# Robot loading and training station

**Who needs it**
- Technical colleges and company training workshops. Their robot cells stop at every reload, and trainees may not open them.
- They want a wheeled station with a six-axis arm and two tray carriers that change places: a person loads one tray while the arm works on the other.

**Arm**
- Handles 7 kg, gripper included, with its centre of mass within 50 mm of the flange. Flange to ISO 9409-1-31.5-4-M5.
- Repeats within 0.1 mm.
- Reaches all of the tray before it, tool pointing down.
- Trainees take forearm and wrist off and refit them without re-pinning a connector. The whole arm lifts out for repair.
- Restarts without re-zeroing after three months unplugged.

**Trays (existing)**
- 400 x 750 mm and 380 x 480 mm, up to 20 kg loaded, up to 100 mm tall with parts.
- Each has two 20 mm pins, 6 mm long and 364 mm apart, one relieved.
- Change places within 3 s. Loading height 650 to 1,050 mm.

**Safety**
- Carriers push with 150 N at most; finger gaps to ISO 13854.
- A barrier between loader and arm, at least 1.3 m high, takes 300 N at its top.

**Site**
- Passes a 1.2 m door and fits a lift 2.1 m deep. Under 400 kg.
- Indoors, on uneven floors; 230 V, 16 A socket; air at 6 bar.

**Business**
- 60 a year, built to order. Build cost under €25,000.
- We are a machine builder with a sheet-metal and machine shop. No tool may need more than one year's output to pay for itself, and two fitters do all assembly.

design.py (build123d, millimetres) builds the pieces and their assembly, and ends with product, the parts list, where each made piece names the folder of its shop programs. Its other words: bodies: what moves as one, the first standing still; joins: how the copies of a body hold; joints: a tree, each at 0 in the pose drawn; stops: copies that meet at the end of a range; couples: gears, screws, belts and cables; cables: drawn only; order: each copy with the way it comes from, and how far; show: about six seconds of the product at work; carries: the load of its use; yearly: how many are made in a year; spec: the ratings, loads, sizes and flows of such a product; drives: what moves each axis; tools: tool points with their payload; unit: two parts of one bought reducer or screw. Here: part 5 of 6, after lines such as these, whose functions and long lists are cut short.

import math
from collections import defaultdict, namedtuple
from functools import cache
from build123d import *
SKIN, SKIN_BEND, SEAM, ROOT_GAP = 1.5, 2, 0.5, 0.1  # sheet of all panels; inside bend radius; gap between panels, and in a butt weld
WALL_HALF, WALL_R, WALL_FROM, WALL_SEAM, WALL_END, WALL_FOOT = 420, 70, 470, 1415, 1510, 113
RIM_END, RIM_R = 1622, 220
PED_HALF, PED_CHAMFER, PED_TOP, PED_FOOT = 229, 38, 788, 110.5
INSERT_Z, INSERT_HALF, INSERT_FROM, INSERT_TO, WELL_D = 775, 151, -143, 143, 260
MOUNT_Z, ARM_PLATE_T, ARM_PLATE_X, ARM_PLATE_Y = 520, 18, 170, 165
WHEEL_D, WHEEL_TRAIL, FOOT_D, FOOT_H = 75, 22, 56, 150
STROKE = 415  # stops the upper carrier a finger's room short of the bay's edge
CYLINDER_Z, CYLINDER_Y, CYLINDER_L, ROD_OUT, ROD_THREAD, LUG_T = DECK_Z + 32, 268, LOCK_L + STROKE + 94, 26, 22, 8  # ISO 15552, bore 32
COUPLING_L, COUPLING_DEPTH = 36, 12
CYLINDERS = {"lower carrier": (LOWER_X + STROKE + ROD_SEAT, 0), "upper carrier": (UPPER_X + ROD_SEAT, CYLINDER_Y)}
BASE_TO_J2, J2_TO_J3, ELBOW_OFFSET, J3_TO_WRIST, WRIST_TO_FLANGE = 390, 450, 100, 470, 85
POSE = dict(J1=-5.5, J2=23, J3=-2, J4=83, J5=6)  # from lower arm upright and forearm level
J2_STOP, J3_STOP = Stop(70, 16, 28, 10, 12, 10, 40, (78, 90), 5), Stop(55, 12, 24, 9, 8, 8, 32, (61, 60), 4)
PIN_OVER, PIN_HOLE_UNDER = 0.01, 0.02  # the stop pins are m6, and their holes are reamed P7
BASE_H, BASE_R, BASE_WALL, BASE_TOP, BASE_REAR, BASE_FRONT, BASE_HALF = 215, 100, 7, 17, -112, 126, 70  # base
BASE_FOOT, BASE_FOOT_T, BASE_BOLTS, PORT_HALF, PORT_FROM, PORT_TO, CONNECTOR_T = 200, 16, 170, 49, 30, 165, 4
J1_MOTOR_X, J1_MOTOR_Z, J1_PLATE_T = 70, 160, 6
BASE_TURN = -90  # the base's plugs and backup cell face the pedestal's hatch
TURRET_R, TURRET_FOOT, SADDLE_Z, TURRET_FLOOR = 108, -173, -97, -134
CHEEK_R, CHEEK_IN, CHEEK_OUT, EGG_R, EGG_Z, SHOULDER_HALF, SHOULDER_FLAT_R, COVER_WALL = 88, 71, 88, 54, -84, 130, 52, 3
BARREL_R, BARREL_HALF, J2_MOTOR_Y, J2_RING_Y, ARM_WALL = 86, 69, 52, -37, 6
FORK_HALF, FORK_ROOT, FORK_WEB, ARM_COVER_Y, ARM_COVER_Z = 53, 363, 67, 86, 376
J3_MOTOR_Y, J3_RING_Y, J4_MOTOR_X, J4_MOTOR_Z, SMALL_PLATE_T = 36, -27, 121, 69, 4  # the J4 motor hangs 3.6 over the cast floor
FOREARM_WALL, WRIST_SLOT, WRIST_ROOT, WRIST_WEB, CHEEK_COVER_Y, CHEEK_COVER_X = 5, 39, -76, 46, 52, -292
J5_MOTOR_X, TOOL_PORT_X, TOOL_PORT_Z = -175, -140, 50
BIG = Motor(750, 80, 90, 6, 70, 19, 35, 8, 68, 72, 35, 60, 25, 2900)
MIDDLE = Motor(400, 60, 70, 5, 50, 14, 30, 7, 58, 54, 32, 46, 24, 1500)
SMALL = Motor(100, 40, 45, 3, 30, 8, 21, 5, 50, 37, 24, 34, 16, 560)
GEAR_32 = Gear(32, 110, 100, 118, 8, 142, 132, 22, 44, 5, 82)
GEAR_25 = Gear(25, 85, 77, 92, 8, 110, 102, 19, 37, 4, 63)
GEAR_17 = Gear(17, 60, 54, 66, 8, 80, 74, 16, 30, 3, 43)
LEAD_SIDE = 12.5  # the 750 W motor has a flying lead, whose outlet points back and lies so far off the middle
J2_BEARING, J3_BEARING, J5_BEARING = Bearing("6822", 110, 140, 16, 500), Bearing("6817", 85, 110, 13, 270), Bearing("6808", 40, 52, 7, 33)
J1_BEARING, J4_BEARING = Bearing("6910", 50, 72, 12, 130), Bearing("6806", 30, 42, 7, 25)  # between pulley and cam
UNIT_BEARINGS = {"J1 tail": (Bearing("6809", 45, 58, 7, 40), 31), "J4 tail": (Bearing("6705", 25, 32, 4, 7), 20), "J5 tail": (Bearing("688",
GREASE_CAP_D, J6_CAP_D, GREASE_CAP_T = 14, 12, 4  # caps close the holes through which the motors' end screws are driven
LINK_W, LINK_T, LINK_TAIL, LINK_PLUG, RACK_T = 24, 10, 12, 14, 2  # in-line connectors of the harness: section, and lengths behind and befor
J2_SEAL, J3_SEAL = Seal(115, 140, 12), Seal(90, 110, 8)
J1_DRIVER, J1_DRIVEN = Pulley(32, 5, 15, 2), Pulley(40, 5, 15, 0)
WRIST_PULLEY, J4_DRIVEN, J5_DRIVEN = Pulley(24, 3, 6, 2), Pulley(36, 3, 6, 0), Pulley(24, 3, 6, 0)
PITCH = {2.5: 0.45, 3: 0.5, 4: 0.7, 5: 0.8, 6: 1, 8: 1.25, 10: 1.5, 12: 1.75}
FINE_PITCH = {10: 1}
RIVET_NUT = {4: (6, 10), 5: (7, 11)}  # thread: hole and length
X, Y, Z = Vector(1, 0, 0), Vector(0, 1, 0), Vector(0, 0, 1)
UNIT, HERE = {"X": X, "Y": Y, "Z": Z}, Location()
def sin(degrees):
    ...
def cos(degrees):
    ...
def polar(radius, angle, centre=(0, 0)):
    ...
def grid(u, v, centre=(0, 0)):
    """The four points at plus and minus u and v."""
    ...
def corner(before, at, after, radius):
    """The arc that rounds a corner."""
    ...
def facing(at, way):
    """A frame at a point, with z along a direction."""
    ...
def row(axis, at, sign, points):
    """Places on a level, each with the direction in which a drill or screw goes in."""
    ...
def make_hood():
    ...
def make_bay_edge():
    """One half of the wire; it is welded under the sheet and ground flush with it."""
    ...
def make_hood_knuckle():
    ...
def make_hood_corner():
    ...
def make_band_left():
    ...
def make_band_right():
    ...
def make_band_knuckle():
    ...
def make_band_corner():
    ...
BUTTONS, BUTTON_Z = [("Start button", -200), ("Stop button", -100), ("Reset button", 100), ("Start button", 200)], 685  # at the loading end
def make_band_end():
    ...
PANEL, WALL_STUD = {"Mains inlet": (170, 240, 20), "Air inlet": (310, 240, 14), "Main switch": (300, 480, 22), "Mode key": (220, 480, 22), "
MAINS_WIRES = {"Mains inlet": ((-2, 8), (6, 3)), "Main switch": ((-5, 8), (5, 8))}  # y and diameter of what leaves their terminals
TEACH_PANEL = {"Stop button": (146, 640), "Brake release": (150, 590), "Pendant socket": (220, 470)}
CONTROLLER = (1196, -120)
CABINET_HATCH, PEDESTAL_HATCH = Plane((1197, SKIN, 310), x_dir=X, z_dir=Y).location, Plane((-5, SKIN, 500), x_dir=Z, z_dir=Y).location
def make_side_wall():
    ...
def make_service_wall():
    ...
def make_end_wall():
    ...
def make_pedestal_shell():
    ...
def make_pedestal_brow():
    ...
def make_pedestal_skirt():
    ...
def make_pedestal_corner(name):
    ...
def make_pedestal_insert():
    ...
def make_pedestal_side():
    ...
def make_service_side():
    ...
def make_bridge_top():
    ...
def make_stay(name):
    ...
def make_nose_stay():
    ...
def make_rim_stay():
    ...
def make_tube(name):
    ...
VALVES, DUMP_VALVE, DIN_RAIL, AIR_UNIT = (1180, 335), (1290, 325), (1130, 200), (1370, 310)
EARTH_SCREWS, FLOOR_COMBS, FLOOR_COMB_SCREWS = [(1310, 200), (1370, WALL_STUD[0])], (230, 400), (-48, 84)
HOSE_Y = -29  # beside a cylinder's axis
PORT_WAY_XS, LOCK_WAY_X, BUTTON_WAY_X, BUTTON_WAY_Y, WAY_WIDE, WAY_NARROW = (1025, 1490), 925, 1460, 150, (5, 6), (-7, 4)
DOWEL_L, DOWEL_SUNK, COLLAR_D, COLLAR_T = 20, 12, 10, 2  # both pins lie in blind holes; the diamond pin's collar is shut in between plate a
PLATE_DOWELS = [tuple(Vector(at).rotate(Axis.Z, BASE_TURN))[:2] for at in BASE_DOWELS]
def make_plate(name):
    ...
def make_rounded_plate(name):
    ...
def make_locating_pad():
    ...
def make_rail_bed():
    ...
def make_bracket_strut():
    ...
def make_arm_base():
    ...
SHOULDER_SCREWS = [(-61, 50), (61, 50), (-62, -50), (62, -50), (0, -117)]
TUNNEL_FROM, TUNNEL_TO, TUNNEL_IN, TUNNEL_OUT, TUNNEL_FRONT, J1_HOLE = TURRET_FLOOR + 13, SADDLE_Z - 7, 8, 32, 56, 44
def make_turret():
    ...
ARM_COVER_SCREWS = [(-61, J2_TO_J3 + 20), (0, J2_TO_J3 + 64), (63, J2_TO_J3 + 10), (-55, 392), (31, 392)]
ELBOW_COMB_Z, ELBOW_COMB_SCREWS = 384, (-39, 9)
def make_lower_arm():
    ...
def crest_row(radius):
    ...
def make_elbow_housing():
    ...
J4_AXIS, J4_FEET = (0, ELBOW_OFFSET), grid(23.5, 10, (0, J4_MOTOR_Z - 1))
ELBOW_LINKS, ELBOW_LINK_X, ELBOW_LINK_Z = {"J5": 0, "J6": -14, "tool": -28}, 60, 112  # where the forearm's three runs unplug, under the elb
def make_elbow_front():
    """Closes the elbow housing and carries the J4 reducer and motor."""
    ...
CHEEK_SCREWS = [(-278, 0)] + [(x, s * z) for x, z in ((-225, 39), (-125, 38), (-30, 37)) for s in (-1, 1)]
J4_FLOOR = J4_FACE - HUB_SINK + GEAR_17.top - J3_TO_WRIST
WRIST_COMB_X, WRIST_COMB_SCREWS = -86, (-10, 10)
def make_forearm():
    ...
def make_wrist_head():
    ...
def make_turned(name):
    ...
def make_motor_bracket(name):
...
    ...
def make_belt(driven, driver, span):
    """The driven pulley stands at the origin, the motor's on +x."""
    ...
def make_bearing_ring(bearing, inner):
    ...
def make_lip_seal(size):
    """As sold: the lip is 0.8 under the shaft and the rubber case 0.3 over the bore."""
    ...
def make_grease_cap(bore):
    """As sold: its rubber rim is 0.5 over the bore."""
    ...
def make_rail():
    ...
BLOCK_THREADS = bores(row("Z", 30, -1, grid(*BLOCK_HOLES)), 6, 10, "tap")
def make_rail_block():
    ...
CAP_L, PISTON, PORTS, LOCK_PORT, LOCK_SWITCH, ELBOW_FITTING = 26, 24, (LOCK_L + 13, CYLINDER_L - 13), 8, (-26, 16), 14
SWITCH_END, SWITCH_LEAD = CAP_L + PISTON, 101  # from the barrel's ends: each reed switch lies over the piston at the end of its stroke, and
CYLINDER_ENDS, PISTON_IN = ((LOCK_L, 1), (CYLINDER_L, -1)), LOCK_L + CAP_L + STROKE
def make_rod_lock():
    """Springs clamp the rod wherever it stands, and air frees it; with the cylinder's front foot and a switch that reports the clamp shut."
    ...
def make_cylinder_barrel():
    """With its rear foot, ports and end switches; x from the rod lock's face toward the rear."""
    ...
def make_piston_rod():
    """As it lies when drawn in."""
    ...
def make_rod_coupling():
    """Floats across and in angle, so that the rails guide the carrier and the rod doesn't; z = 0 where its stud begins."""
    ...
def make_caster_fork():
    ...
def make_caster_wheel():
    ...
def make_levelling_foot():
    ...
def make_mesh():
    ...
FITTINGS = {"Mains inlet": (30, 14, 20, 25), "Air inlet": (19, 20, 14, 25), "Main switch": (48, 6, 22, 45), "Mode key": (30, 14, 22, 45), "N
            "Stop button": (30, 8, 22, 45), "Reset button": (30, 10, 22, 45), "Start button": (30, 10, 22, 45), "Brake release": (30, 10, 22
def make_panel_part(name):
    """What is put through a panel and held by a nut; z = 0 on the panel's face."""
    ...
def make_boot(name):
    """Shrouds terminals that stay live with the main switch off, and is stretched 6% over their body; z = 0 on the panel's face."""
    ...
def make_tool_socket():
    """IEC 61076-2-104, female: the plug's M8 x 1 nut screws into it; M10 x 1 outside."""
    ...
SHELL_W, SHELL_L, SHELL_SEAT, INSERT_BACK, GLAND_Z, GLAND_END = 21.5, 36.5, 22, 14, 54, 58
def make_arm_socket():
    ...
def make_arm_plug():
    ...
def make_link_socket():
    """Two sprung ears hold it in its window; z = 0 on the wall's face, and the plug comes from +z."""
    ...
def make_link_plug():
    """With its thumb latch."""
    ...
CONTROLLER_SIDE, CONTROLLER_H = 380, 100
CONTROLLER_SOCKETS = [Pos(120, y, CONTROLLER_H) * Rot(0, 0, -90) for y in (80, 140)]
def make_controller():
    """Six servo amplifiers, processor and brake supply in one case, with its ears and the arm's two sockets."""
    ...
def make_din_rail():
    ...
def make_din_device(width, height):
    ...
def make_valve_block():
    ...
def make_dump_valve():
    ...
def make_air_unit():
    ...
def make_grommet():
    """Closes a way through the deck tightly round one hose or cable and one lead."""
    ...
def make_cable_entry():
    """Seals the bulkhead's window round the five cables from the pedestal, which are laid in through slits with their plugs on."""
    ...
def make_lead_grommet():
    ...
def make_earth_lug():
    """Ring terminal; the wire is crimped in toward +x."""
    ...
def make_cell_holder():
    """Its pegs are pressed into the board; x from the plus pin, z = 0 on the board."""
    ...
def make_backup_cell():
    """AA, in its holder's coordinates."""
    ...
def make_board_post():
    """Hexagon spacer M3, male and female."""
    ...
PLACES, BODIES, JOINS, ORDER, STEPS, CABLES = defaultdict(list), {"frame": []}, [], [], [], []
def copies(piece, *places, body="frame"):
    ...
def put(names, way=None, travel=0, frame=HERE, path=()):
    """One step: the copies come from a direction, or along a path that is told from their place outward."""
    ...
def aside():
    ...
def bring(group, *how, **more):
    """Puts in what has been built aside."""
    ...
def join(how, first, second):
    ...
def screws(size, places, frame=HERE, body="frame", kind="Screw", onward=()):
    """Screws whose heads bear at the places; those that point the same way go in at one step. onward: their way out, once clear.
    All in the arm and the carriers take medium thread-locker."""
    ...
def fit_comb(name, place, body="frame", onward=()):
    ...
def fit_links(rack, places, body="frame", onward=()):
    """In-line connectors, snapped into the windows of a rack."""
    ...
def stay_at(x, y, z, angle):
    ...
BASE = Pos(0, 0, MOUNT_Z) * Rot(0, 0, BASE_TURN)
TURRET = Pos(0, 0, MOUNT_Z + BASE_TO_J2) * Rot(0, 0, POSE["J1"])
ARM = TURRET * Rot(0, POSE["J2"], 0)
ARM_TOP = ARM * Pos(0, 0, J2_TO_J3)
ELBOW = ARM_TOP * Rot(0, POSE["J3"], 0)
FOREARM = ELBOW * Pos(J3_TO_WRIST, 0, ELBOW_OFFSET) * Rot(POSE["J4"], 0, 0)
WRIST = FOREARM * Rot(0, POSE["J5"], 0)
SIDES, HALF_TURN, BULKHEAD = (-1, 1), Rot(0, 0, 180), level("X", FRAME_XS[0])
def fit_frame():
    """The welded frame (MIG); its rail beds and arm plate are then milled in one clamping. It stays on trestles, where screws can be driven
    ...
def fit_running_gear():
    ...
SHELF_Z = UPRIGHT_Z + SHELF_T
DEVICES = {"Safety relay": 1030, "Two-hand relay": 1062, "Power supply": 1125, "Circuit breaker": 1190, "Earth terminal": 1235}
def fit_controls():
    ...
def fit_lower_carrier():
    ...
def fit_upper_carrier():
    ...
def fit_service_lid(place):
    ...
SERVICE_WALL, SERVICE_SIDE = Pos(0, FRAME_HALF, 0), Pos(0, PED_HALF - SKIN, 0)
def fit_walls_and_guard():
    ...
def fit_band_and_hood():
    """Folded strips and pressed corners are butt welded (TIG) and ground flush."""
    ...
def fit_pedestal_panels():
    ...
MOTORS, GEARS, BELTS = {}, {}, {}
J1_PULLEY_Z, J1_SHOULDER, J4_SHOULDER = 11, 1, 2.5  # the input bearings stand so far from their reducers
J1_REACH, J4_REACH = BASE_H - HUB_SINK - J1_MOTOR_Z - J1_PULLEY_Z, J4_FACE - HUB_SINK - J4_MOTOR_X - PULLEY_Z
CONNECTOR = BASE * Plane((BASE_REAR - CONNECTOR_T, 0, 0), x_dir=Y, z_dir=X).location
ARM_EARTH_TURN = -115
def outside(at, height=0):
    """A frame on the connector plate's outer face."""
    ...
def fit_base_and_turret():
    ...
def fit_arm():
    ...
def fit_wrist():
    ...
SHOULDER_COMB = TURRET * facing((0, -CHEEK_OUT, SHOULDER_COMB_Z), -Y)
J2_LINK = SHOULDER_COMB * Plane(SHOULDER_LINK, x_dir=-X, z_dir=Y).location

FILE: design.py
def fit_covers():
    fit_comb("Shoulder comb", SHOULDER_COMB, "turret")
    fit_links(["Shoulder comb-1"], [J2_LINK], "turret", [40 * Y])
    fit_comb("Elbow comb", ARM * facing((0, -FORK_WEB, ELBOW_COMB_Z), -Y), "lower arm")
    fit_comb("Wrist comb", FOREARM * facing((WRIST_COMB_X, -WRIST_WEB, 0), -Y) * Rot(0, 0, 90), "forearm", [30 * Z, 300 * X])
    for place in (FOREARM, FOREARM * Rot(180, 0, 0)):
        put(copies("Cheek cover", place, body="forearm"), Y, 30, place)
        screws("M4x8", row("Y", CHEEK_SEAT, -1, CHEEK_SCREWS), place, "forearm", onward=[20 * Y, 300 * Z])
    put(copies("Elbow cover", ELBOW, body="elbow"), Vector(cos(140), 0, sin(140)), 50, ELBOW)
    screws("M4x8", crest_row(CREST_SEAT), ELBOW, "elbow")
    for s, piece in zip(SIDES, ("Arm cover right", "Arm cover left")):
        put(copies(piece, ARM, body="lower arm"), s * Y, 40, ARM)
        screws("M4x12", row("Y", s * ARM_COVER_SEAT, -s, ARM_COVER_SCREWS), ARM, "lower arm")
    for place in (TURRET, TURRET * HALF_TURN):
        put(copies("Shoulder cover", place, body="turret"), Y, 50, place)
        screws("M4x20", row("Y", SHOULDER_SEAT, -1, SHOULDER_SCREWS), place, "turret")


def fit_robot():
    """The arm is built, zeroed and run on the bench, and lowered whole into the pedestal; it is bolted and plugged through the hatch."""
    aim = math.degrees(math.atan2(*PLATE_DOWELS[1][::-1]))
    for piece, at in zip(("Dowel 8", "Diamond pin"), PLATE_DOWELS):
        join("press", put(copies(piece, stay_at(*at, MOUNT_Z - DOWEL_SUNK, aim)), Z, 20), ["Arm plate-1"])
    aside()
    for stage in (fit_base_and_turret, fit_arm, fit_wrist, fit_covers):
        stage()
    bring("arm", path=[15 * Z, -8 * Y, 400 * Z])
    for x, y in grid(BASE_BOLTS / 2, BASE_BOLTS / 2):
        out = math.copysign(1, x) * X
        screws("M10x30", row("Z", MOUNT_Z + BASE_FOOT_T, -1, [(x, y)]), onward=[200 * Y] if y > 0 else [35 * out, 270 * Y, -50 * out, 100 * Y])
    for k, at in enumerate(SOCKETS.values(), 1):
        join("snap", put(copies("Arm plug", outside(at)), Y, 130), [f"Arm socket-{k}"])
    fit_service_lid(SERVICE_SIDE * PEDESTAL_HATCH)
    for s in SIDES:
        join("rests", put(copies("Well cover", stay_at(0, 0, INSERT_Z, 180 * (s < 0))), path=[15 * Z, s * 240 * Y]), ["Pedestal insert-1"])


for stage in (fit_frame, fit_controls, fit_lower_carrier, fit_upper_carrier, fit_walls_and_guard, fit_band_and_hood, fit_pedestal_panels, fit_robot, fit_running_gear):
    stage()


# ---------------------------------------------------------------- cables and hoses
def cable(d, *legs, finish="black rubber"):
    """legs: (body, frame, points). Every corner is rounded to a little over three diameters."""
    way = [(body, (frame * Pos(*point)).position) for body, frame, points in legs for point in points]
    through = [(*way[0], way[1][1] - way[0][1])]
    for (_, before), (body, at), (_, after) in zip(way, way[1:], way[2:]):
        if (at - before).get_angle(after - at) < 0.5:
            through.append((body, at, after - before))
        else:
            turn = corner(before, at, after, 3.1 * d)
            through += [(body, turn.start, at - before), (body, turn.end, after - at)]
    through.append((*way[-1], way[-1][1] - way[-2][1]))
    CABLES.append({"d": d, "finish": finish, "through": [[body, tuple(at), tuple(heading.normalized())] for body, at, heading in through]})


SOCKET_X, J2_LANE_R, J3_LANE_R, EARTH = BASE_REAR - CONNECTOR_T + INSERT_BACK, 43, 31, "#9ac428 plastic"
RACK_X, PAIR_D = BASE_REAR + BASE_RACK_H, 1.4


def harness(name):
    """One run from its plug in the base through the hollow joints, to its motor or its next plug. J3 lies in a free loop, which takes its joint's turn by bending."""
    run = RUNS[name]
    (y, z), (u, v), x = BASE_LINKS[name], polar(8, run.twist - BASE_TURN), run.shoulder
    tunnel = TUNNEL_TO - (4 if u < -1 else 12)
    yield "frame", BASE, [(RACK_X + LINK_PLUG, y, z), (RACK_X + LINK_PLUG + 12, y, z), (u, v, z), (u, v, 125)]
    yield "turret", BASE, [(u, v, BASE_TO_J2 + TURRET_FLOOR - 20), (u, v, BASE_TO_J2 + tunnel)]
    yield "turret", TURRET, [(x, -55, tunnel), (x, SHOULDER_LANE_Y, tunnel), (x, SHOULDER_LANE_Y, -75)]
    if name == "J2":
        yield "turret", J2_LINK, [(8, -1.5, -LINK_TAIL)]
        return
    z = math.sqrt(J2_LANE_R ** 2 - x ** 2)
    yield "lower arm", TURRET, [(x, SHOULDER_LANE_Y, z), (x, -28, z)]
    yield "lower arm", ARM, [(run.arm + 25, -28, 110), (run.arm + 23, -36, 200), (run.arm, -77, 335), (run.arm, ELBOW_LANE_Y, 365), (run.arm, ELBOW_LANE_Y, ELBOW_COMB_Z + 13)]
    x, z = run.elbow, math.sqrt(J3_LANE_R ** 2 - run.elbow ** 2)
    yield "lower arm", ARM_TOP, [(x, -91, -25)]
    yield "elbow", ARM_TOP, [(x, -91, z), (x, -21, z)]
    if name == "J3":
        out, back = motor_socket(MIDDLE)
        yield "elbow", ELBOW, [(0, y, z) for y, z in ((-21, 56), (-10, 75), (-10, 118), (28, 118), (28, 82), (J3_MOTOR_Y - back, 58), (J3_MOTOR_Y - back, out))]
        return
    if name == "J4":
        yield "elbow", ELBOW, [(x, -21, J4_MOTOR_Z + 2), (x + 10, 38.2, J4_MOTOR_Z + 2), (J4_MOTOR_X + SOCKET_Z, 38.2, J4_MOTOR_Z + 2), (J4_MOTOR_X + SOCKET_Z, 21, J4_MOTOR_Z + 2)]
        return
    yield "elbow", ELBOW, [(x, -21, 68), (x + 16, ELBOW_LINKS[name], ELBOW_LINK_Z), (ELBOW_LINK_X - LINK_PLUG, ELBOW_LINKS[name], ELBOW_LINK_Z)]


def forearm_run(name):
    """From its socket in the elbow through the J4 tube; J6 lies in a free loop in the fork's cheek."""
    y, start, angle = ELBOW_LINKS[name], ELBOW_LINK_X + LINK_TAIL, RUNS[name].wrist
    (u, v), entry = polar(4, angle), polar(4, angle + POSE["J4"], J4_AXIS)
    yield "elbow", ELBOW, [(start, y, ELBOW_LINK_Z), (start + 10, y, ELBOW_LINK_Z), (start + 36, *entry), (start + 46, *entry)]
    yield "forearm", FOREARM, [(J4_FLOOR + 5, u, v), (J4_FLOOR + 28, u, v)]
    if name == "J5":
        yield "forearm", FOREARM, [(J5_MOTOR_X - 40, WRIST_WEB + SOCKET_Z, 0), (J5_MOTOR_X - 21, WRIST_WEB + SOCKET_Z, 0)]
    elif name == "tool":
        yield "forearm", FOREARM, [(J5_MOTOR_X - 35, 0, 26), (TOOL_PORT_X, 0, 26), (TOOL_PORT_X, 0, TOOL_PORT_Z - 10)]
    else:
        yield "forearm", FOREARM, [(x, WRIST_LANE_Y, z) for x, z in ((J5_MOTOR_X - 25, 0), (-70, 0), (-35, -24), (24, -24), (24, 29), (-37, 29), (-37, -7))]
        yield "wrist", WRIST, [(0, WRIST_LANE_Y, -4), (0, -21, -2)]


def lay_arm_cables():
    for name, (y, z) in BASE_LINKS.items():
        cable(RUNS.get(name, RUNS["J2"]).d, ("frame", BASE, [(SOCKET_X, y, z), (RACK_X - LINK_TAIL, y, z)]))
    (y, z), (out, back) = BASE_LINKS["J1"], motor_socket(BIG)
    lead, outlet, lane = out - 4, back + 9, -CHEEK_OUT - SHOULDER_LINK[2]
    cable(RUNS["J2"].d, ("frame", BASE, [(RACK_X + LINK_PLUG, y, z), (RACK_X + LINK_PLUG + 15, y, z), (J1_MOTOR_X - lead, -LEAD_SIDE, 40), (J1_MOTOR_X - lead, -LEAD_SIDE, J1_MOTOR_Z - outlet)]))
    cable(RUNS["J2"].d, ("turret", J2_LINK, [(LEAD_OFFSET, 0, z) for z in (LINK_PLUG, sum(LEAD_GRIP) / 2, LEAD_GRIP[1] + 8)]), ("lower arm", ARM, [(LEAD_SIDE, lane, lead), (LEAD_SIDE, J2_MOTOR_Y - outlet, lead)]))
    for name, run in RUNS.items():
        cable(run.d, *harness(name))
    for name in ELBOW_LINKS:
        cable(RUNS[name].d, *forearm_run(name))
    for s, names, (way, v) in zip(SIDES, (("J1", "J2", "J3"), ("J4", "J5", "J6")), LEAD_WAYS):
        for k, name in enumerate(names, -1):  # one twisted pair from the backup board to each encoder's connector
            pin, u, tier, high, tail = s * (BOARD_PLUGS[1][0] - 2 * XH_PITCH * k), way + s * 1.5 * k, BASE_LINKS[name][1], -22 - 2 * k, CONNECTOR_T + BASE_RACK_H - LINK_TAIL
            cable(PAIR_D, ("frame", CONNECTOR, [(pin, v, -8 - BOARD_T), (pin, v, high), (u, v, high), (u, v, tail - 8), (u, tier, tail - 8), (u, tier, tail)]), finish="red plastic")
    cable(3, ("frame", CONNECTOR, [(*polar(reach, ARM_EARTH_TURN, ARM_EARTH), CONNECTOR_T + 3.5) for reach in (17, 44.5)]), finish=EARTH)


def lay(d, *points, finish="grey rubber"):
    cable(d, ("frame", HERE, points), finish=finish)


CLAMP_Z, NEAR, FAR = SHELF_Z + 32, DIN_RAIL[1] - 45, DIN_RAIL[1] + 45  # the terminals on both sides of the rail's devices

CASE_SIDE, CASE_END, CASE_TOP, LANE_END = CONTROLLER[1] + CONTROLLER_SIDE / 2, CONTROLLER[0] - CONTROLLER_SIDE / 2, SHELF_Z + CONTROLLER_H, 600
RELAY, TWO_HAND, SUPPLY, BREAKER, TERMINAL = DEVICES.values()


def behind(piece, y=0):
    """The terminals of a fitting in the end wall."""
    return Vector(WALL_END - FITTINGS[piece][3], PANEL[piece][0] + y, PANEL[piece][1])


def lay_power_cables():
    for at, socket in zip(SOCKETS.values(), CONTROLLER_SOCKETS):
        start, end = ((place * Pos(0, -GLAND_END, GLAND_Z)).position for place in (outside(at), Pos(*CONTROLLER, SHELF_Z) * socket))
        lay(TRUNK_D, start, start - 110 * Z, (start.X, at[0], 300), (start.X + 60, at[0], FLOOR_LANE_Z), (LANE_END, at[0], FLOOR_LANE_Z), end - 400 * X, end, finish="black rubber")
    inlet, pin, line, load = (behind(piece, y) for piece, wires in MAINS_WIRES.items() for y, _ in wires)
    lay(8, inlet, inlet - 45 * X, line - 45 * X, line)
    lay(8, load, load - 85 * X, (BREAKER, NEAR - 35, 330), (BREAKER, NEAR - 35, CLAMP_Z), (BREAKER, NEAR, CLAMP_Z))
    lay(8, (BREAKER + 8, FAR, CLAMP_Z), (BREAKER + 8, FAR + 28, CLAMP_Z), (BREAKER + 8, FAR + 28, 290), (1290, CASE_SIDE + 35, 290), (1290, CASE_SIDE + 35, CLAMP_Z), (1290, CASE_SIDE, CLAMP_Z))
    lay(5, (BREAKER - 8, FAR, CLAMP_Z), (BREAKER - 8, FAR + 20, CLAMP_Z), (SUPPLY + 10, FAR + 20, CLAMP_Z), (SUPPLY + 10, FAR, CLAMP_Z))
    (x0, y0), (x1, y1), wall, lug_z = *EARTH_SCREWS, WALL_END - SKIN - 3.5, SHELF_Z + 3.5
    for way in ([pin, pin - 65 * X, (TERMINAL, DIN_RAIL[1], pin.Z), (TERMINAL, DIN_RAIL[1], SHELF_Z + 52)],
                [(TERMINAL - 6, NEAR, CLAMP_Z), (TERMINAL - 6, CASE_SIDE, CLAMP_Z)],
                [(TERMINAL, FAR, CLAMP_Z), (TERMINAL, FAR + 40, CLAMP_Z), (SUPPLY - 15, FAR + 40, CLAMP_Z), (SUPPLY - 15, FAR, CLAMP_Z)],
                [(TERMINAL + 6, NEAR, CLAMP_Z), (TERMINAL + 6, NEAR - 20, CLAMP_Z), (x0, NEAR - 20, lug_z), (x0, y0 - 17, lug_z)],
                [(wall, y1, WALL_STUD[1] - 17), (wall, y1, lug_z), (x1 + 17, y1, lug_z)]):
        lay(3, *way, finish=EARTH)


def lay_control_cables():
    low, high = CLAMP_Z - 14, CLAMP_Z + 9
    lay(4, (SUPPLY - 15, NEAR, CLAMP_Z), (SUPPLY - 15, NEAR - 30, CLAMP_Z), (RELAY, NEAR - 30, CLAMP_Z), (RELAY, NEAR, CLAMP_Z))
    lay(4, (RELAY + 6, NEAR, low), (RELAY + 6, NEAR - 17, low), (TWO_HAND, NEAR - 17, low), (TWO_HAND, NEAR, low))
    for d, x, z in ((4, SUPPLY + 15, CLAMP_Z), (5, RELAY - 6, low), (5, TWO_HAND + 6, high)):
        lay(d, (x, NEAR, z), (x, CASE_SIDE, z))
    lay(5, (TWO_HAND, FAR, low), (TWO_HAND, VALVES[1] - 12, low), (VALVES[0] - 38, VALVES[1] - 12, low))
    lay(4, (RELAY, DIN_RAIL[1], SHELF_Z + 100), (RELAY, DIN_RAIL[1], 320), (*DUMP_VALVE, 320), (*DUMP_VALVE, SHELF_Z + 125))
    lay(4, (AIR_UNIT[0] - 10, AIR_UNIT[1] - 21, CASE_TOP - 10), (AIR_UNIT[0] - 10, CASE_SIDE, CASE_TOP - 10))
    for piece, x in (("Mode key", 1325), ("Network socket", 1340), ("Guard socket", 1375)):
        lay(5, behind(piece), behind(piece) - 60 * X, (x, CASE_SIDE + 35, 330), (x, CASE_SIDE + 35, high), (x, CASE_SIDE, high))
    for (piece, y), x in zip(BUTTONS, (TWO_HAND - 6, RELAY - 6, RELAY + 6, TWO_HAND + 6)):
        offset, d = WAY_NARROW if piece == "Start button" else WAY_WIDE
        u, v = BUTTON_WAY_X, math.copysign(BUTTON_WAY_Y - offset, y)
        lay(d, (RIM_END - FITTINGS[piece][3], y, BUTTON_Z), (1550, y, BUTTON_Z), (u + 35, v, BUTTON_Z + 15), (u, v, BUTTON_Z + 15), (u, v, 590), (x, FAR + 25, 400), (x, FAR + 25, high), (x, FAR, high))
    ends = [[(930, FAR + 45, low), (RELAY, FAR + 45, low), (RELAY, FAR, low)], *([(800, y, high), (CASE_END, y, high)] for y in (CASE_SIDE - 15, CASE_SIDE - 30))]
    for k, ((piece, (x, z)), (lane, d), end) in enumerate(zip(TEACH_PANEL.items(), TEACH_LANES.values(), ends)):
        y, down = PED_HALF - FITTINGS[piece][3], 116 + 6 * k
        start = [(x, y, z), (x, y - 35, z)] if piece == "Pendant socket" else [(x - 10, y + 6 + 8 * k, z), (down, y + 6 + 8 * k, z), (down, y + 6 + 8 * k, 460), (165 + 6 * k, y + 6 + 8 * k, 400)]
        lay(d, *start, (175, lane, 300), (175, lane, FLOOR_LANE_Z), (LANE_END, lane, FLOOR_LANE_Z), *end)


def lay_air_lines():
    """Hoses, and the leads of the switches on the cylinders and their rod locks."""
    inlet, air = behind("Air inlet"), "blue plastic"
    for start, end in ((inlet.X, AIR_UNIT[0] + 21), (AIR_UNIT[0] - 21, DUMP_VALVE[0] + 20)):
        lay(8, (start, inlet.Y, inlet.Z), (end, inlet.Y, inlet.Z), finish=air)
    lay(8, *((x, VALVES[1] - 12, SHELF_Z + 12) for x in (DUMP_VALVE[0] - 20, VALVES[0] + 38)), finish=air)
    for (x, y), k in zip(CYLINDERS.values(), SIDES):
        hose, lead, top = y + HOSE_Y, y + HOSE_Y - WAY_WIDE[0] + WAY_NARROW[0], CYLINDER_Z + 20
        switches = [[(x + end + s * SWITCH_END, y, top), *((x + end + s * SWITCH_LEAD, v, top) for v in (y, lead))] for end, s in CYLINDER_ENDS]
        switches.append([(x + LOCK_PORT, v, CYLINDER_Z + LOCK_SWITCH[1]) for v in (y + LOCK_SWITCH[0], lead)])
        for port, u, s, switch in zip((*PORTS, LOCK_PORT), (*PORT_WAY_XS, LOCK_WAY_X), (*SIDES, 0), switches):
            valve, plug = (VALVES[0] + 15 * s, VALVES[1] + 14 * k), (CONTROLLER[0] + 40 * s + 10 * k, CASE_SIDE - 15)
            lay(WAY_WIDE[1], (x + port - ELBOW_FITTING, hose, CYLINDER_Z), (u, hose, CYLINDER_Z), (u, hose, 610), (*valve, 370), (*valve, SHELF_Z + 48), finish=air)
            lay(WAY_NARROW[1], *switch, (u, lead, switch[-1][2]), (u, lead, 560), (*plug, 360), (*plug, CASE_TOP), finish="black rubber")


for stage in (lay_arm_cables, lay_power_cables, lay_control_cables, lay_air_lines):
    stage()

# ---------------------------------------------------------------- pieces
WHITE, BLUE, BLACK, FRAME_GREY, ARM_WHITE = "#ececec paint", "#1450b4 paint", "#1c1c1e paint", "#303134 paint", "#f4f4f2 paint"
SHEET, STEEL, CASTING, ALUMINIUM = "steel DC01", "mild steel S235", "aluminium A356", "aluminium 6061-T6"  # the castings are heat treated to T6
PIECES = {}


def made(material, finish, *names):
    for name in names:
        PIECES[name] = {"folder": name.lower().replace(" ", "_"), "material": material, "finish": finish}


def threads(holes):
    return [{"male": False, "d": h.d, "pitch": PITCH[h.d], "from": tuple(h.at), "to": tuple(h.at + h.along * h.depth)} for h in holes if h.kind in ("tap", "blind")]


def thread(male, d, pitch, start, end, axis=Z, at=Vector()):
    return [{"male": male, "d": d, "pitch": pitch, "from": tuple(at + axis * start), "to": tuple(at + axis * end)}]


def bought(name, what, grams, finish="steel", material="steel", threaded=()):
    PIECES[name] = {"bought": what, "finish": finish, "material": material, "grams": grams, **({"threads": threaded} if threaded else {})}


made(SHEET, WHITE, "Hood", "Hood knuckle", "Hood corner", "Side wall", "Service wall", "End wall", "Pedestal side", "Service side", "Service lid", "Bridge top", "End floor")
made(SHEET, FRAME_GREY, "Motor lid", "Floor sheet", "Bulkhead")
made(SHEET, BLUE, "Band left", "Band right", "Band end", "Band knuckle", "Band corner", "Pedestal shell", "Pedestal brow", "Pedestal skirt", "Pedestal insert", "Well cover", "Back corner", "Front corner", "Foot corner")
made(STEEL, WHITE, "Bay edge", "Rim ledge", "Nose stay", "Rim stay", "Side stay", "Wall tab", "Post plate", "Guard post", "Guard rail", "Guard stile", "Guard spacer", "Post cap")
made(STEEL, BLUE, "Shell stay", "Band stay")
made(STEEL, FRAME_GREY, "Foot plate", "Bottom rail", "Top rail", "Cross member", "Upright", "Pedestal beam", "Pedestal column", "Caster pad", "Shelf", "Deck", "Rail bed", "Arm plate")
made(STEEL, BLACK, "Carrier side", "Carrier rib", "Upper end bar", "Upper cross bar", "Upper leg", "Upper runner", "Lower side", "Lower rib", "Lower end bar", "Lower cross bar", "Lower leg", "Carrier pad", "Locating pad", "Corner pad",
     "Carrier panel", "Carrier gusset", "Lower shoe", "Upper lug", "Lower lug")
made(STEEL, "zinc steel", "Bracket sole", "Bracket strut", "Bracket web")
made(CASTING, ARM_WHITE, "Arm base", "Turret", "Lower arm", "Elbow housing", "Forearm")
made(ALUMINIUM, ARM_WHITE, "Elbow front", "Wrist head", "Tool port lid")
made(ALUMINIUM, "aluminium", "Upper shoe", "J1 motor plate", "J4 motor plate", "J5 motor plate", "Connector plate")
made("steel C45", "blackened steel", "J2 trunnion", "J3 trunnion", "J5 trunnion")
made("stainless steel 304", "stainless steel", "Tool flange")
made("acetal (POM)", "white plastic", "J1 cable tube", "J4 cable tube", "J2 buffer", "J3 buffer")
made("PA12", ARM_WHITE, "Shoulder cover", "Arm cover left", "Arm cover right", "Elbow cover", "Cheek cover", "Wrist cap")
made("PA12", "white plastic", *COMBS, "Base rack", "Elbow rack")
made("FR4", "green plastic", "Backup board")
made("acetal (POM)", "white plastic", "J1 buffer")
made("structural steel S355", "blackened steel", "J1 stop block")

for name in PLACES:
    standard = {"Screw": "ISO4762", "Set screw": "ISO4026", "Tapping screw": "TAPPING"}.get(name.rpartition(" ")[0])
    if standard:
        PIECES[name] = {"bought": f"{standard} {name.split()[-1]}"}
PIECES.update({"Nut M12": {"bought": "ISO4032 M12"}, "Rod nut": {"bought": "ISO4035 M10x1.25"}, "Nut M5": {"bought": "ISO4032 M5"}, "Nut M10": {"bought": "ISO4032 M10"}, "Dowel 8": {"bought": "ISO2338 8x20"}, "Dowel 4": {"bought": "ISO2338 4x16"},
               "Clinch nut": {"bought": "CLINCH M4"}, "Earth stud": {"bought": "STUD M5x12"}, "Lid screw": {"bought": "ISO7380 M4x6"}})
for d, (hole, length) in RIVET_NUT.items():
    bought(f"Rivet nut M{d}", f"knurled flush blind rivet nut M{d} for a {hole} mm hole", 1.5, "zinc steel", threaded=thread(False, d, PITCH[d], 0, length))
for motor, torque, amps in ((BIG, 2.4, 4.7), (MIDDLE, 1.3, 2.6), (SMALL, 0.32, 1.2)):
    unit = f"AC servo motor {motor.watts} W 200 V {amps} A, {torque} N m, 6000 rpm, with shaft seal, 24 V brake{', flying lead' * (motor is BIG)} and absolute encoder with its own battery pair"
    bought(f"Stator {motor.watts} W", unit, round(0.55 * motor.grams), "black paint")
    bought(f"Rotor {motor.watts} W", unit, round(0.2 * motor.grams), threaded=thread(False, end_screw(motor), PITCH[end_screw(motor)], motor.reach, motor.reach - 2.5 * end_screw(motor)))
    bought(f"Brake {motor.watts} W", unit, round(0.21 * motor.grams), "dark grey paint")
    bought(f"Encoder {motor.watts} W", unit, round(0.04 * motor.grams), "red plastic", "PA6")
RATIOS = {"J1": 80, "J2": 100, "J3": 80, "J4": 50, "J5": 80, "J6": 50}
for axis, gear, grams in (("J1", GEAR_32, 3400), ("J2", GEAR_32, 3000), ("J3", GEAR_25, 1400), ("J4", GEAR_17, 640)):
    unit = f"{'hollow ' * (axis in ('J1', 'J4'))}strain wave reducer size {gear.size}, {RATIOS[axis]}:1, sealed, with crossed roller bearing{' and a tail bearing on its input shaft' * (axis in BELTS)}"
    bought(f"{axis} circular spline", unit, round(0.35 * grams), threaded=threads(gear_holes(gear)))
    bought(f"{axis} flexspline", unit, round(0.47 * grams), "blackened steel")
    bought(f"{axis} wave generator", unit, round(0.18 * grams))
for axis, size, grams in (("J5", 17, 460), ("J6", 14, 400)):
    unit = f"strain wave reducer size {size}, {RATIOS[axis]}:1, {'flat ' * (axis == 'J5')}cup type, sealed, with crossed roller bearing{' and an input shaft in two ball bearings' * (axis in BELTS)}"
    bought(f"{axis} output", unit, round(0.28 * grams), threaded=threads(WRIST_GEAR_HOLES[f"{axis} output"]))
    bought(f"{axis} housing", unit, round(0.57 * grams), "blackened steel", threaded=threads(WRIST_GEAR_HOLES.get(f"{axis} housing", [])))
    bought(f"{axis} wave generator", unit, round(0.15 * grams))
for axis, bearing in (("J1", J1_BEARING), ("J2", J2_BEARING), ("J3", J3_BEARING), ("J4", J4_BEARING), ("J5", J5_BEARING)):
    for ring in ("inner", "outer"):
        bought(f"{axis} bearing {ring}", f"ball bearing {bearing.name}-2RS {bearing.bore} x {bearing.outside} x {bearing.width}", bearing.grams / 2)
for name, (bearing, _) in UNIT_BEARINGS.items():
    for ring in ("inner", "outer"):
        bought(f"{name} bearing {ring}", PIECES[f"{name[:2]} wave generator"]["bought"], bearing.grams / 2)
for name, bore in (("Grease cap", GREASE_CAP_D), ("J6 grease cap", J6_CAP_D)):
    bought(name, f"rubber-covered sealing cap {bore} x {GREASE_CAP_T}", 1, "black rubber", "rubber NBR")
for axis, stop, grams in (("J2", J2_STOP, 40), ("J3", J3_STOP, 19)):
    bought(f"{axis} stop pin", f"hardened dowel pin with pulling thread, ISO 8735 A {stop.pin} m6 x {stop.length}", grams)
for axis, seal, grams in (("J2", J2_SEAL, 90), ("J3", J3_SEAL, 40)):
    bought(f"{axis} lip seal", f"rotary shaft seal {seal.shaft} x {seal.outside} x {seal.width}", grams, "black rubber", "rubber NBR")
for name, pulley, bore, grams in (("J1 pulley", J1_DRIVEN, 45, 80), ("J1 motor pulley", J1_DRIVER, 19, 90), ("J4 pulley", J4_DRIVEN, 25, 15), ("J5 pulley", J5_DRIVEN, 8, 7), ("Wrist pulley", WRIST_PULLEY, 8, 11)):
    bought(name, f"timing pulley HTD {pulley.pitch}M, {pulley.teeth} teeth, {'two flanges' if pulley.flange else 'no flange'}, bore {bore} with keyway", grams, "aluminium", "aluminium", threads(set_screw_hole(pulley, bore)))
for name, what, grams in (("J1 belt", "320-5M-15", 18), ("J4 belt", "153-3M-6", 3), ("J5 belt", "423-3M-6", 7)):
    bought(name, f"timing belt HTD {what}", grams, "black rubber", "rubber CR")
bought("Diamond pin", "diamond locating pin with collar, shank 8 m6, 20 long, hardened and ground", 7)
bought("Diamond pin 4", "diamond locating pin without collar, shank 4 m6, head 4 g6, 16 long, hardened and ground", 1.3)
bought("Shoulder screw", "flat shoulder screw M5, shoulder 7 x 2", 4, threaded=thread(True, 5, PITCH[5], 0, -5))
bought("Board post", "hexagon spacer M3 x 8", 2, "brass", "brass", thread(True, 3, 0.5, 0, -CONNECTOR_T) + thread(False, 3, 0.5, 8, 1.5))
bought("Tool socket", "female sensor socket M8 x 1 for an M10 x 1 hole, 8 poles, 24 V 1.5 A", 4, "brass", "brass", thread(True, 10, FINE_PITCH[10], 1, 9.5))
bought("Earth lug", "ring cable lug M5 for the earth wire", 1, "brass", "brass")
bought("Lock washer", "toothed lock washer DIN 6798 M5", 0.3, "zinc steel")
ARM_CONNECTOR = "size 10 B, keyed, earth and three modules: 20 crimp contacts 500 V 16 A, and apart from them 25 of 50 V 4 A"
bought("Arm socket", f"heavy-duty bulkhead socket with two levers and cable clamp, {ARM_CONNECTOR}", 190, "light grey paint")
bought("Arm plug", f"heavy-duty plug with side gland, {ARM_CONNECTOR}", 260, "light grey paint")
for name in ("Link socket", "Link plug"):
    bought(name, "in-line connector pair, 14 poles at 3 mm pitch, 600 V 8.5 A, keyed and latched, with panel ears", 4, "black plastic", "PA6")
for d in (14, 20, 22):
    bought(f"Panel nut M{d}", f"lock nut M{d} x 1.5", d / 2, "brass", "brass", thread(False, d, 1.5, 0, 4))
for name, what, grams, colour in (("Stop button", "emergency stop button 22 mm, two opening contacts, 24 V 3 A", 70, "red"), ("Reset button", "push button 22 mm, one closing contact, 24 V 3 A", 40, "blue"),
                                  ("Start button", "shrouded push button 22 mm, one closing and one opening contact, 24 V 3 A", 45, "green"), ("Brake release", "shrouded hold-to-run push button 22 mm, 24 V 3 A", 45, "yellow"),
                                  ("Mode key", "key switch 22 mm, teach or automatic, two channels, 24 V 3 A", 60, "black"), ("Main switch", "lockable main switch for a 22 mm hole, two poles, 250 V 20 A", 110, "red"),
                                  ("Network socket", "RJ45 panel socket for a 22 mm hole", 30, "black"), ("Pendant socket", "panel socket for a teach pendant, 17 poles, 24 V 2 A, with bridging cap", 45, "black"),
                                  ("Guard socket", "panel socket for a fence switch, light curtain or scanner, 8 poles, two safety channels and 24 V 0.5 A", 40, "yellow"),
                                  ("Mains inlet", "panel power plug for an M20 hole, 250 V 16 A, two poles and earth", 45, "black")):
    bought(name, what, grams, f"{colour} plastic", "PA6", thread(True, FITTINGS[name][2], 1.5, 0, -14))
for name, piece in (("Inlet boot", "Mains inlet"), ("Switch boot", "Main switch")):
    bought(name, f"insulating terminal boot for a body of {FITTINGS[piece][2] - 2} mm, finger-safe", 6, "black rubber", "rubber EPDM")
bought("Air inlet", "bulkhead coupling for 8 mm air hose", 30, "brass", "brass", thread(True, 14, 1.5, 0, -14))
bought("Controller", "robot controller 230 V 2 kVA, six servo amplifiers with safe stop, safe zone limits and safe torque off, brake outputs, pendant, network and guard inputs, I/O and fan", 12500, "dark grey paint")
bought("DIN rail", "top-hat rail 35 x 7.5 x 300", 100, "zinc steel")
bought("Circuit breaker", "residual current circuit breaker with overcurrent trip (RCBO), curve C, 230 V 16 A 30 mA", 220, "light grey plastic", "PA6")
bought("Power supply", "DIN rail power supply 230 V to 24 V 5 A, with fuse and overload protection", 330, "light grey plastic", "PA6")
bought("Earth terminal", "protective earth terminal block for a DIN rail, five ways, 4 mm2", 60, "green plastic", "PA6")
bought("Safety relay", "two-channel safety relay 24 V with manual reset, two contacts that open at once and two after 0.5 s", 235, "yellow plastic", "PA6")
bought("Two-hand relay", "two-hand control relay 24 V, ISO 13851 type III C", 185, "yellow plastic", "PA6")
bought("Air unit", "lockable shut-off valve and filter regulator with gauge and pressure switch, 6 bar", 420, "aluminium", "aluminium")
bought("Dump valve", "soft-start and dump valve 24 V 2 W, which vents when it is off, with silencer", 330, "aluminium", "aluminium")
bought("Valve block", "manifold with a regulator sealed at 1.6 bar, two 5/3 solenoid valves with pressure centre, piloted from the inlet, and a twin 3/2 valve at 6 bar for the rod locks, 24 V 1 W, with silencers", 560, "aluminium", "aluminium")
bought("Grommet", "sealing grommet for a 30 mm hole, with holes of 6 and 4, IP54", 8, "black rubber", "rubber EPDM")
bought("Cable entry", "slit snap-in cable entry plate for a window of 128 x 58, IP54", 70, "black rubber", "rubber EPDM")
bought("Lead grommet", "cable grommet 8 x 5", 0.3, "black rubber", "rubber EPDM")
bought("Cell holder", "holder for one AA cell, for a circuit board, with two pegs", 5, "black plastic", "PA6")
bought("Backup cell", "lithium cell AA, 3.6 V 2.6 Ah", 18)
bought("Rail", "linear guide size 20, rail 940 with two flanged ball blocks", 2080, "chrome")
bought("Rail block", PIECES["Rail"]["bought"], 400, "chrome", threaded=threads(BLOCK_THREADS))
bought("Cylinder barrel", f"air cylinder ISO 15552, 32 x {STROKE}, cushioned, with feet, two throttle elbows, two reed switches and a spring-applied rod lock of 600 N with switch and hand release", 1270, "aluminium", "aluminium")
bought("Rod lock", PIECES["Cylinder barrel"]["bought"], 480, "aluminium", "aluminium")
bought("Piston rod", PIECES["Cylinder barrel"]["bought"], 560, "chrome", threaded=thread(True, 10, 1.25, -ROD_OUT - ROD_THREAD, -ROD_OUT, X))
bought("Rod coupling", "floating rod coupling M10 x 1.25", 110, "zinc steel", threaded=thread(True, 10, 1.25, 0, -16) + thread(False, 10, 1.25, COUPLING_L, COUPLING_L - COUPLING_DEPTH - 2))
bought("Caster fork", f"swivel caster {WHEEL_D} mm, 120 kg", 420, "zinc steel")
bought("Caster wheel", PIECES["Caster fork"]["bought"], 190, "black plastic", "PA6")
bought("Levelling foot", f"levelling foot M12 x 125, pad {FOOT_D}", 280, "zinc steel", threaded=thread(True, 12, 1.75, FOOT_H, 28))
bought("Mesh", "welded wire mesh 50 x 50 x 3, cut to 764 x 288", 450, WHITE, STEEL)


def placed(name, shape):
    return [place * shape for place in PLACES[name]]


if __name__ == "__main__":
    assembly = Compound(children=[
        *placed("Foot plate", make_rounded_plate("Foot plate")),  # Foot plate
        *placed("Bottom rail", make_tube("Bottom rail")),  # Bottom rail
        *placed("Cross member", make_tube("Cross member")),  # Cross member
        *placed("Pedestal beam", make_tube("Pedestal beam")),  # Pedestal beam
        *placed("Caster pad", make_plate("Caster pad")),  # Caster pad
        *placed("Shelf", make_plate("Shelf")),  # Shelf
        *placed("Floor sheet", make_rounded_plate("Floor sheet")),  # Floor sheet
        *placed("Bulkhead", make_plate("Bulkhead")),  # Bulkhead
        *placed("Upright", make_tube("Upright")),  # Upright
        *placed("Top rail", make_tube("Top rail")),  # Top rail
        *placed("Deck", make_plate("Deck")),  # Deck
        *placed("Rail bed", make_rail_bed()),  # Rail bed
        *placed("Pedestal column", make_tube("Pedestal column")),  # Pedestal column
        *placed("Arm plate", make_plate("Arm plate")),  # Arm plate
        *placed("Rivet nut M5", make_rivet_nut(5)),  # Rivet nut M5
        *placed("Motor lid", make_plate("Motor lid")),  # Motor lid
        *placed("Caster fork", make_caster_fork()),  # Caster fork
        *placed("Caster wheel", make_caster_wheel()),  # Caster wheel
        *placed("Levelling foot", make_levelling_foot()),  # Levelling foot
        *placed("Nut M12", make_nut(12, 18, 10.8)),  # Nut M12
        *placed("Nut M10", make_nut(10, 16, 8.4)),  # Nut M10
        *placed("Shoulder screw", make_shoulder_screw()),  # Shoulder screw
        *placed("Controller", make_controller()),  # Controller
        *placed("Arm plug", make_arm_plug()),  # Arm plug
        *placed("DIN rail", make_din_rail()),  # DIN rail
        *placed("Circuit breaker", make_din_device(36, 72)),  # Circuit breaker
        *placed("Power supply", make_din_device(72, 62)),  # Power supply
        *placed("Safety relay", make_din_device(22.5, 100)),  # Safety relay
        *placed("Two-hand relay", make_din_device(22.5, 100)),  # Two-hand relay
        *placed("Earth terminal", make_din_device(24, 52)),  # Earth terminal
        *placed("Air unit", make_air_unit()),  # Air unit
        *placed("Dump valve", make_dump_valve()),  # Dump valve
        *placed("Valve block", make_valve_block()),  # Valve block
        *placed("Earth lug", make_earth_lug()),  # Earth lug
        *placed("Lock washer", make_sleeve(10, 5.3, 1)),  # Lock washer
        *placed("Floor comb", make_comb("Floor comb")),  # Floor comb
        *placed("Cable entry", make_cable_entry()),  # Cable entry
        *placed("Grommet", make_grommet()),  # Grommet
        *placed("Rail", make_rail()),  # Rail
        *placed("Rail block", make_rail_block()),  # Rail block
        *placed("Cylinder barrel", make_cylinder_barrel()),  # Cylinder barrel
        *placed("Rod lock", make_rod_lock()),  # Rod lock
        *placed("Piston rod", make_piston_rod()),  # Piston rod
        *placed("Rod nut", make_nut(10, 16, 5)),  # Rod nut
        *placed("Rod coupling", make_rod_coupling()),  # Rod coupling
        *placed("Lower side", make_tube("Lower side")),  # Lower side
        *placed("Lower rib", make_tube("Lower rib")),  # Lower rib
        *placed("Lower cross bar", make_tube("Lower cross bar")),  # Lower cross bar
        *placed("Carrier side", make_tube("Carrier side")),  # Carrier side
        *placed("Lower end bar", make_tube("Lower end bar")),  # Lower end bar
        *placed("Carrier rib", make_tube("Carrier rib")),  # Carrier rib
        *placed("Locating pad", make_locating_pad()),  # Locating pad
        *placed("Corner pad", make_plate("Corner pad")),  # Corner pad
        *placed("Lower leg", make_tube("Lower leg")),  # Lower leg
        *placed("Lower shoe", make_plate("Lower shoe")),  # Lower shoe
        *placed("Lower lug", make_plate("Lower lug")),  # Lower lug
        *placed("Upper cross bar", make_tube("Upper cross bar")),  # Upper cross bar
        *placed("Upper end bar", make_tube("Upper end bar")),  # Upper end bar
        *placed("Carrier pad", make_plate("Carrier pad")),  # Carrier pad
        *placed("Upper leg", make_tube("Upper leg")),  # Upper leg
        *placed("Upper runner", make_tube("Upper runner")),  # Upper runner
        *placed("Rivet nut M4", make_rivet_nut(4)),  # Rivet nut M4
        *placed("Carrier gusset", make_plate("Carrier gusset")),  # Carrier gusset
        *placed("Carrier panel", make_plate("Carrier panel")),  # Carrier panel
        *placed("Upper lug", make_plate("Upper lug")),  # Upper lug
        *placed("Upper shoe", make_plate("Upper shoe")),  # Upper shoe
        *placed("Side wall", make_side_wall()),  # Side wall
        *placed("Wall tab", make_plate("Wall tab")),  # Wall tab
        *placed("Service wall", make_service_wall()),  # Service wall
        *placed("Clinch nut", make_clinch_nut()),  # Clinch nut
        *placed("End wall", make_end_wall()),  # End wall
        *placed("End floor", make_plate("End floor")),  # End floor
        *placed("Mains inlet", make_panel_part("Mains inlet")),  # Mains inlet
        *placed("Panel nut M20", make_nut(20, 25, 4)),  # Panel nut M20
        *placed("Air inlet", make_panel_part("Air inlet")),  # Air inlet
        *placed("Panel nut M14", make_nut(14, 19, 4)),  # Panel nut M14
        *placed("Earth stud", make_earth_stud()),  # Earth stud
        *placed("Nut M5", make_nut(5, 8, 4.7)),  # Nut M5
        *placed("Mesh", make_mesh()),  # Mesh
        *placed("Guard stile", make_tube("Guard stile")),  # Guard stile
        *placed("Guard rail", make_tube("Guard rail")),  # Guard rail
        *placed("Guard spacer", make_plate("Guard spacer")),  # Guard spacer
        *placed("Guard post", make_tube("Guard post")),  # Guard post
        *placed("Post cap", make_plate("Post cap")),  # Post cap
        *placed("Rim ledge", make_plate("Rim ledge")),  # Rim ledge
        *placed("Post plate", make_plate("Post plate")),  # Post plate
        *placed("Band end", make_band_end()),  # Band end
        *placed("Band corner", make_band_corner()),  # Band corner
        *placed("Band right", make_band_right()),  # Band right
        *placed("Band knuckle", make_band_knuckle()),  # Band knuckle
        *placed("Band stay", make_stay("Band stay")),  # Band stay
        *placed("Band left", make_band_left()),  # Band left
        *placed("Stop button", make_panel_part("Stop button")),  # Stop button
        *placed("Panel nut M22", make_nut(22, 27, 4)),  # Panel nut M22
        *placed("Reset button", make_panel_part("Reset button")),  # Reset button
        *placed("Start button", make_panel_part("Start button")),  # Start button
        *placed("Brake release", make_panel_part("Brake release")),  # Brake release
        *placed("Main switch", make_panel_part("Main switch")),  # Main switch
        *placed("Mode key", make_panel_part("Mode key")),  # Mode key
        *placed("Network socket", make_panel_part("Network socket")),  # Network socket
        *placed("Guard socket", make_panel_part("Guard socket")),  # Guard socket
        *placed("Inlet boot", make_boot("Mains inlet")),  # Inlet boot
        *placed("Switch boot", make_boot("Main switch")),  # Switch boot
        *placed("Pendant socket", make_panel_part("Pendant socket")),  # Pendant socket
        *placed("Service lid", make_rounded_plate("Service lid")),  # Service lid
        *placed("Lid screw", make_lid_screw()),  # Lid screw
        *placed("Hood", make_hood()),  # Hood
        *placed("Hood corner", make_hood_corner()),  # Hood corner
        *placed("Hood knuckle", make_hood_knuckle()),  # Hood knuckle
        *placed("Bay edge", make_bay_edge()),  # Bay edge
        *placed("Nose stay", make_nose_stay()),  # Nose stay
        *placed("Rim stay", make_rim_stay()),  # Rim stay
        *placed("Turret", make_turret()),  # Turret
        *placed("J1 wave generator", make_hollow_generator(GEAR_32, J1_DRIVEN, 45, 36, J1_REACH, J1_BEARING, J1_SHOULDER)),  # J1 wave generator
        *placed("J1 flexspline", make_flexspline(GEAR_32, "J1")),  # J1 flexspline
        *placed("J1 circular spline", make_circular_spline(GEAR_32)),  # J1 circular spline
        *placed("J1 tail bearing outer", make_bearing_ring(UNIT_BEARINGS["J1 tail"][0], inner=False)),  # J1 tail bearing outer
        *placed("J1 tail bearing inner", make_bearing_ring(UNIT_BEARINGS["J1 tail"][0], inner=True)),  # J1 tail bearing inner
        *placed("J1 cable tube", make_turned("J1 cable tube")),  # J1 cable tube
        *placed("J1 bearing outer", make_bearing_ring(J1_BEARING, inner=False)),  # J1 bearing outer
        *placed("J1 bearing inner", make_bearing_ring(J1_BEARING, inner=True)),  # J1 bearing inner
        *placed("J1 pulley", make_pulley(J1_DRIVEN, 45)),  # J1 pulley
        *placed("Arm base", make_arm_base()),  # Arm base
        *placed("J1 buffer", make_plate("J1 buffer")),  # J1 buffer
        *placed("J1 stop block", make_plate("J1 stop block")),  # J1 stop block
        *placed("Stator 750 W", make_stator(BIG)),  # Stator 750 W
        *placed("Rotor 750 W", make_rotor(BIG)),  # Rotor 750 W
        *placed("Brake 750 W", make_brake(BIG)),  # Brake 750 W
        *placed("Encoder 750 W", make_encoder(BIG)),  # Encoder 750 W
        *placed("J1 motor plate", make_motor_bracket("J1 motor plate")),  # J1 motor plate
        *placed("J1 motor pulley", make_pulley(J1_DRIVER, BIG.shaft)),  # J1 motor pulley
        *placed("J1 belt", make_belt(J1_DRIVEN, J1_DRIVER, J1_MOTOR_X)),  # J1 belt
        *placed("Connector plate", make_plate("Connector plate")),  # Connector plate
        *placed("Arm socket", make_arm_socket()),  # Arm socket
        *placed("Lead grommet", make_lead_grommet()),  # Lead grommet
        *placed("Base rack", make_base_rack()),  # Base rack
        *placed("Link socket", make_link_socket()),  # Link socket
        *placed("Link plug", make_link_plug()),  # Link plug
        *placed("Board post", make_board_post()),  # Board post
        *placed("Backup board", make_backup_board()),  # Backup board
        *placed("Cell holder", make_cell_holder()),  # Cell holder
        *placed("Backup cell", make_backup_cell()),  # Backup cell
        *placed("Dowel 8", make_dowel(8, DOWEL_L)),  # Dowel 8
        *placed("Diamond pin", make_diamond_pin()),  # Diamond pin
        *placed("Bridge top", make_bridge_top()),  # Bridge top
        *placed("Pedestal side", make_pedestal_side()),  # Pedestal side
        *placed("Side stay", make_stay("Side stay")),  # Side stay
        *placed("Service side", make_service_side()),  # Service side
        *placed("Pedestal shell", make_pedestal_shell()),  # Pedestal shell
        *placed("Pedestal brow", make_pedestal_brow()),  # Pedestal brow
        *placed("Back corner", make_pedestal_corner("Back corner")),  # Back corner
        *placed("Front corner", make_pedestal_corner("Front corner")),  # Front corner
        *placed("Pedestal insert", make_pedestal_insert()),  # Pedestal insert
        *placed("Well cover", make_plate("Well cover")),  # Well cover
        *placed("Shell stay", make_stay("Shell stay")),  # Shell stay
        *placed("Pedestal skirt", make_pedestal_skirt()),  # Pedestal skirt
        *placed("Foot corner", make_pedestal_corner("Foot corner")),  # Foot corner
        *placed("Bracket sole", make_plate("Bracket sole")),  # Bracket sole
        *placed("Bracket strut", make_bracket_strut()),  # Bracket strut
        *placed("Bracket web", make_plate("Bracket web")),  # Bracket web
        *placed("Lower arm", make_lower_arm()),  # Lower arm
        *placed("J2 bearing outer", make_bearing_ring(J2_BEARING, inner=False)),  # J2 bearing outer
        *placed("J2 bearing inner", make_bearing_ring(J2_BEARING, inner=True)),  # J2 bearing inner
        *placed("J2 lip seal", make_lip_seal(J2_SEAL)),  # J2 lip seal
        *placed("J2 buffer", make_plate("J2 buffer")),  # J2 buffer
        *placed("J2 stop pin", make_dowel(J2_STOP.pin + PIN_OVER, J2_STOP.length)),  # J2 stop pin
        *placed("J2 wave generator", make_wave_generator(GEAR_32, BIG)),  # J2 wave generator
        *placed("J2 flexspline", make_flexspline(GEAR_32)),  # J2 flexspline
        *placed("J2 circular spline", make_circular_spline(GEAR_32)),  # J2 circular spline

        *placed("Grease cap", make_grease_cap(GREASE_CAP_D)),  # Grease cap
        *placed("J2 trunnion", make_turned("J2 trunnion")),  # J2 trunnion
        *placed("Elbow housing", make_elbow_housing()),  # Elbow housing
        *placed("J3 bearing outer", make_bearing_ring(J3_BEARING, inner=False)),  # J3 bearing outer
        *placed("J3 bearing inner", make_bearing_ring(J3_BEARING, inner=True)),  # J3 bearing inner
        *placed("J3 lip seal", make_lip_seal(J3_SEAL)),  # J3 lip seal
        *placed("J3 buffer", make_plate("J3 buffer")),  # J3 buffer
        *placed("J3 stop pin", make_dowel(J3_STOP.pin + PIN_OVER, J3_STOP.length)),  # J3 stop pin
        *placed("Dowel 4", make_dowel(4, 16)),  # Dowel 4
        *placed("Diamond pin 4", make_small_diamond_pin()),  # Diamond pin 4
        *placed("Elbow front", make_elbow_front()),  # Elbow front
        *placed("J3 wave generator", make_wave_generator(GEAR_25, MIDDLE)),  # J3 wave generator
        *placed("J3 flexspline", make_flexspline(GEAR_25)),  # J3 flexspline
        *placed("J3 circular spline", make_circular_spline(GEAR_25)),  # J3 circular spline
        *placed("Stator 400 W", make_stator(MIDDLE)),  # Stator 400 W
        *placed("Rotor 400 W", make_rotor(MIDDLE)),  # Rotor 400 W
        *placed("Brake 400 W", make_brake(MIDDLE)),  # Brake 400 W
        *placed("Encoder 400 W", make_encoder(MIDDLE)),  # Encoder 400 W
        *placed("J3 trunnion", make_turned("J3 trunnion")),  # J3 trunnion
        *placed("Forearm", make_forearm()),  # Forearm
        *placed("Tool socket", make_tool_socket()),  # Tool socket
        *placed("Tool port lid", make_plate("Tool port lid")),  # Tool port lid
        *placed("J4 wave generator", make_hollow_generator(GEAR_17, J4_DRIVEN, 25, 19, J4_REACH, J4_BEARING, J4_SHOULDER)),  # J4 wave generator
        *placed("J4 flexspline", make_flexspline(GEAR_17, "J4")),  # J4 flexspline
        *placed("J4 circular spline", make_circular_spline(GEAR_17)),  # J4 circular spline
        *placed("J4 tail bearing outer", make_bearing_ring(UNIT_BEARINGS["J4 tail"][0], inner=False)),  # J4 tail bearing outer
        *placed("J4 tail bearing inner", make_bearing_ring(UNIT_BEARINGS["J4 tail"][0], inner=True)),  # J4 tail bearing inner
        *placed("J4 cable tube", make_turned("J4 cable tube")),  # J4 cable tube
        *placed("J4 bearing outer", make_bearing_ring(J4_BEARING, inner=False)),  # J4 bearing outer
        *placed("J4 bearing inner", make_bearing_ring(J4_BEARING, inner=True)),  # J4 bearing inner
        *placed("J4 pulley", make_pulley(J4_DRIVEN, 25)),  # J4 pulley
        *placed("Stator 100 W", make_stator(SMALL)),  # Stator 100 W
        *placed("Rotor 100 W", make_rotor(SMALL)),  # Rotor 100 W
        *placed("Brake 100 W", make_brake(SMALL)),  # Brake 100 W
        *placed("Encoder 100 W", make_encoder(SMALL)),  # Encoder 100 W
        *placed("J4 motor plate", make_motor_bracket("J4 motor plate")),  # J4 motor plate
        *placed("Wrist pulley", make_pulley(WRIST_PULLEY, SMALL.shaft)),  # Wrist pulley
        *placed("J4 belt", make_belt(J4_DRIVEN, WRIST_PULLEY, ELBOW_OFFSET - J4_MOTOR_Z)),  # J4 belt
        *placed("Elbow rack", make_elbow_rack()),  # Elbow rack
        *placed("Wrist head", make_wrist_head()),  # Wrist head
        *placed("J5 bearing outer", make_bearing_ring(J5_BEARING, inner=False)),  # J5 bearing outer
        *placed("J5 bearing inner", make_bearing_ring(J5_BEARING, inner=True)),  # J5 bearing inner
        *placed("Wrist cap", make_wrist_cap()),  # Wrist cap
        *placed("J5 wave generator", make_j5_generator()),  # J5 wave generator
        *placed("J5 output", make_j5_output()),  # J5 output
        *placed("J5 housing", make_j5_housing()),  # J5 housing
        *placed("J5 tail bearing outer", make_bearing_ring(UNIT_BEARINGS["J5 tail"][0], inner=False)),  # J5 tail bearing outer
        *placed("J5 tail bearing inner", make_bearing_ring(UNIT_BEARINGS["J5 tail"][0], inner=True)),  # J5 tail bearing inner
        *placed("J5 neck bearing outer", make_bearing_ring(UNIT_BEARINGS["J5 neck"][0], inner=False)),  # J5 neck bearing outer
        *placed("J5 neck bearing inner", make_bearing_ring(UNIT_BEARINGS["J5 neck"][0], inner=True)),  # J5 neck bearing inner
        *placed("J5 trunnion", make_turned("J5 trunnion")),  # J5 trunnion
        *placed("J5 motor plate", make_plate("J5 motor plate")),  # J5 motor plate
        *placed("J5 pulley", make_pulley(J5_DRIVEN, SMALL.shaft)),  # J5 pulley
        *placed("J5 belt", make_belt(J5_DRIVEN, WRIST_PULLEY, -J5_MOTOR_X)),  # J5 belt
        *placed("J6 wave generator", make_j6_generator()),  # J6 wave generator
        *placed("J6 output", make_j6_output()),  # J6 output
        *placed("J6 housing", make_j6_housing()),  # J6 housing
        *placed("J6 grease cap", make_grease_cap(J6_CAP_D)),  # J6 grease cap
        *placed("Tool flange", make_turned("Tool flange")),  # Tool flange
        *placed("Shoulder comb", make_shoulder_comb()),  # Shoulder comb
        *placed("Elbow comb", make_comb("Elbow comb")),  # Elbow comb
        *placed("Wrist comb", make_comb("Wrist comb")),  # Wrist comb
        *placed("Cheek cover", make_cheek_cover()),  # Cheek cover
        *placed("Elbow cover", make_elbow_cover()),  # Elbow cover
        *placed("Arm cover right", make_arm_cover_right()),  # Arm cover right
        *placed("Arm cover left", make_arm_cover_left()),  # Arm cover left
        *placed("Shoulder cover", make_shoulder_cover()),  # Shoulder cover
        *placed("Screw M2.5x8", make_screw("Screw M2.5x8")),  # Screw M2.5x8
        *placed("Screw M3x6", make_screw("Screw M3x6")),  # Screw M3x6
        *placed("Screw M3x8", make_screw("Screw M3x8")),  # Screw M3x8
        *placed("Screw M3x10", make_screw("Screw M3x10")),  # Screw M3x10
        *placed("Screw M3x12", make_screw("Screw M3x12")),  # Screw M3x12
        *placed("Screw M3x14", make_screw("Screw M3x14")),  # Screw M3x14
        *placed("Screw M3x20", make_screw("Screw M3x20")),  # Screw M3x20
        *placed("Screw M3x35", make_screw("Screw M3x35")),  # Screw M3x35
        *placed("Screw M4x8", make_screw("Screw M4x8")),  # Screw M4x8
        *placed("Screw M4x10", make_screw("Screw M4x10")),  # Screw M4x10
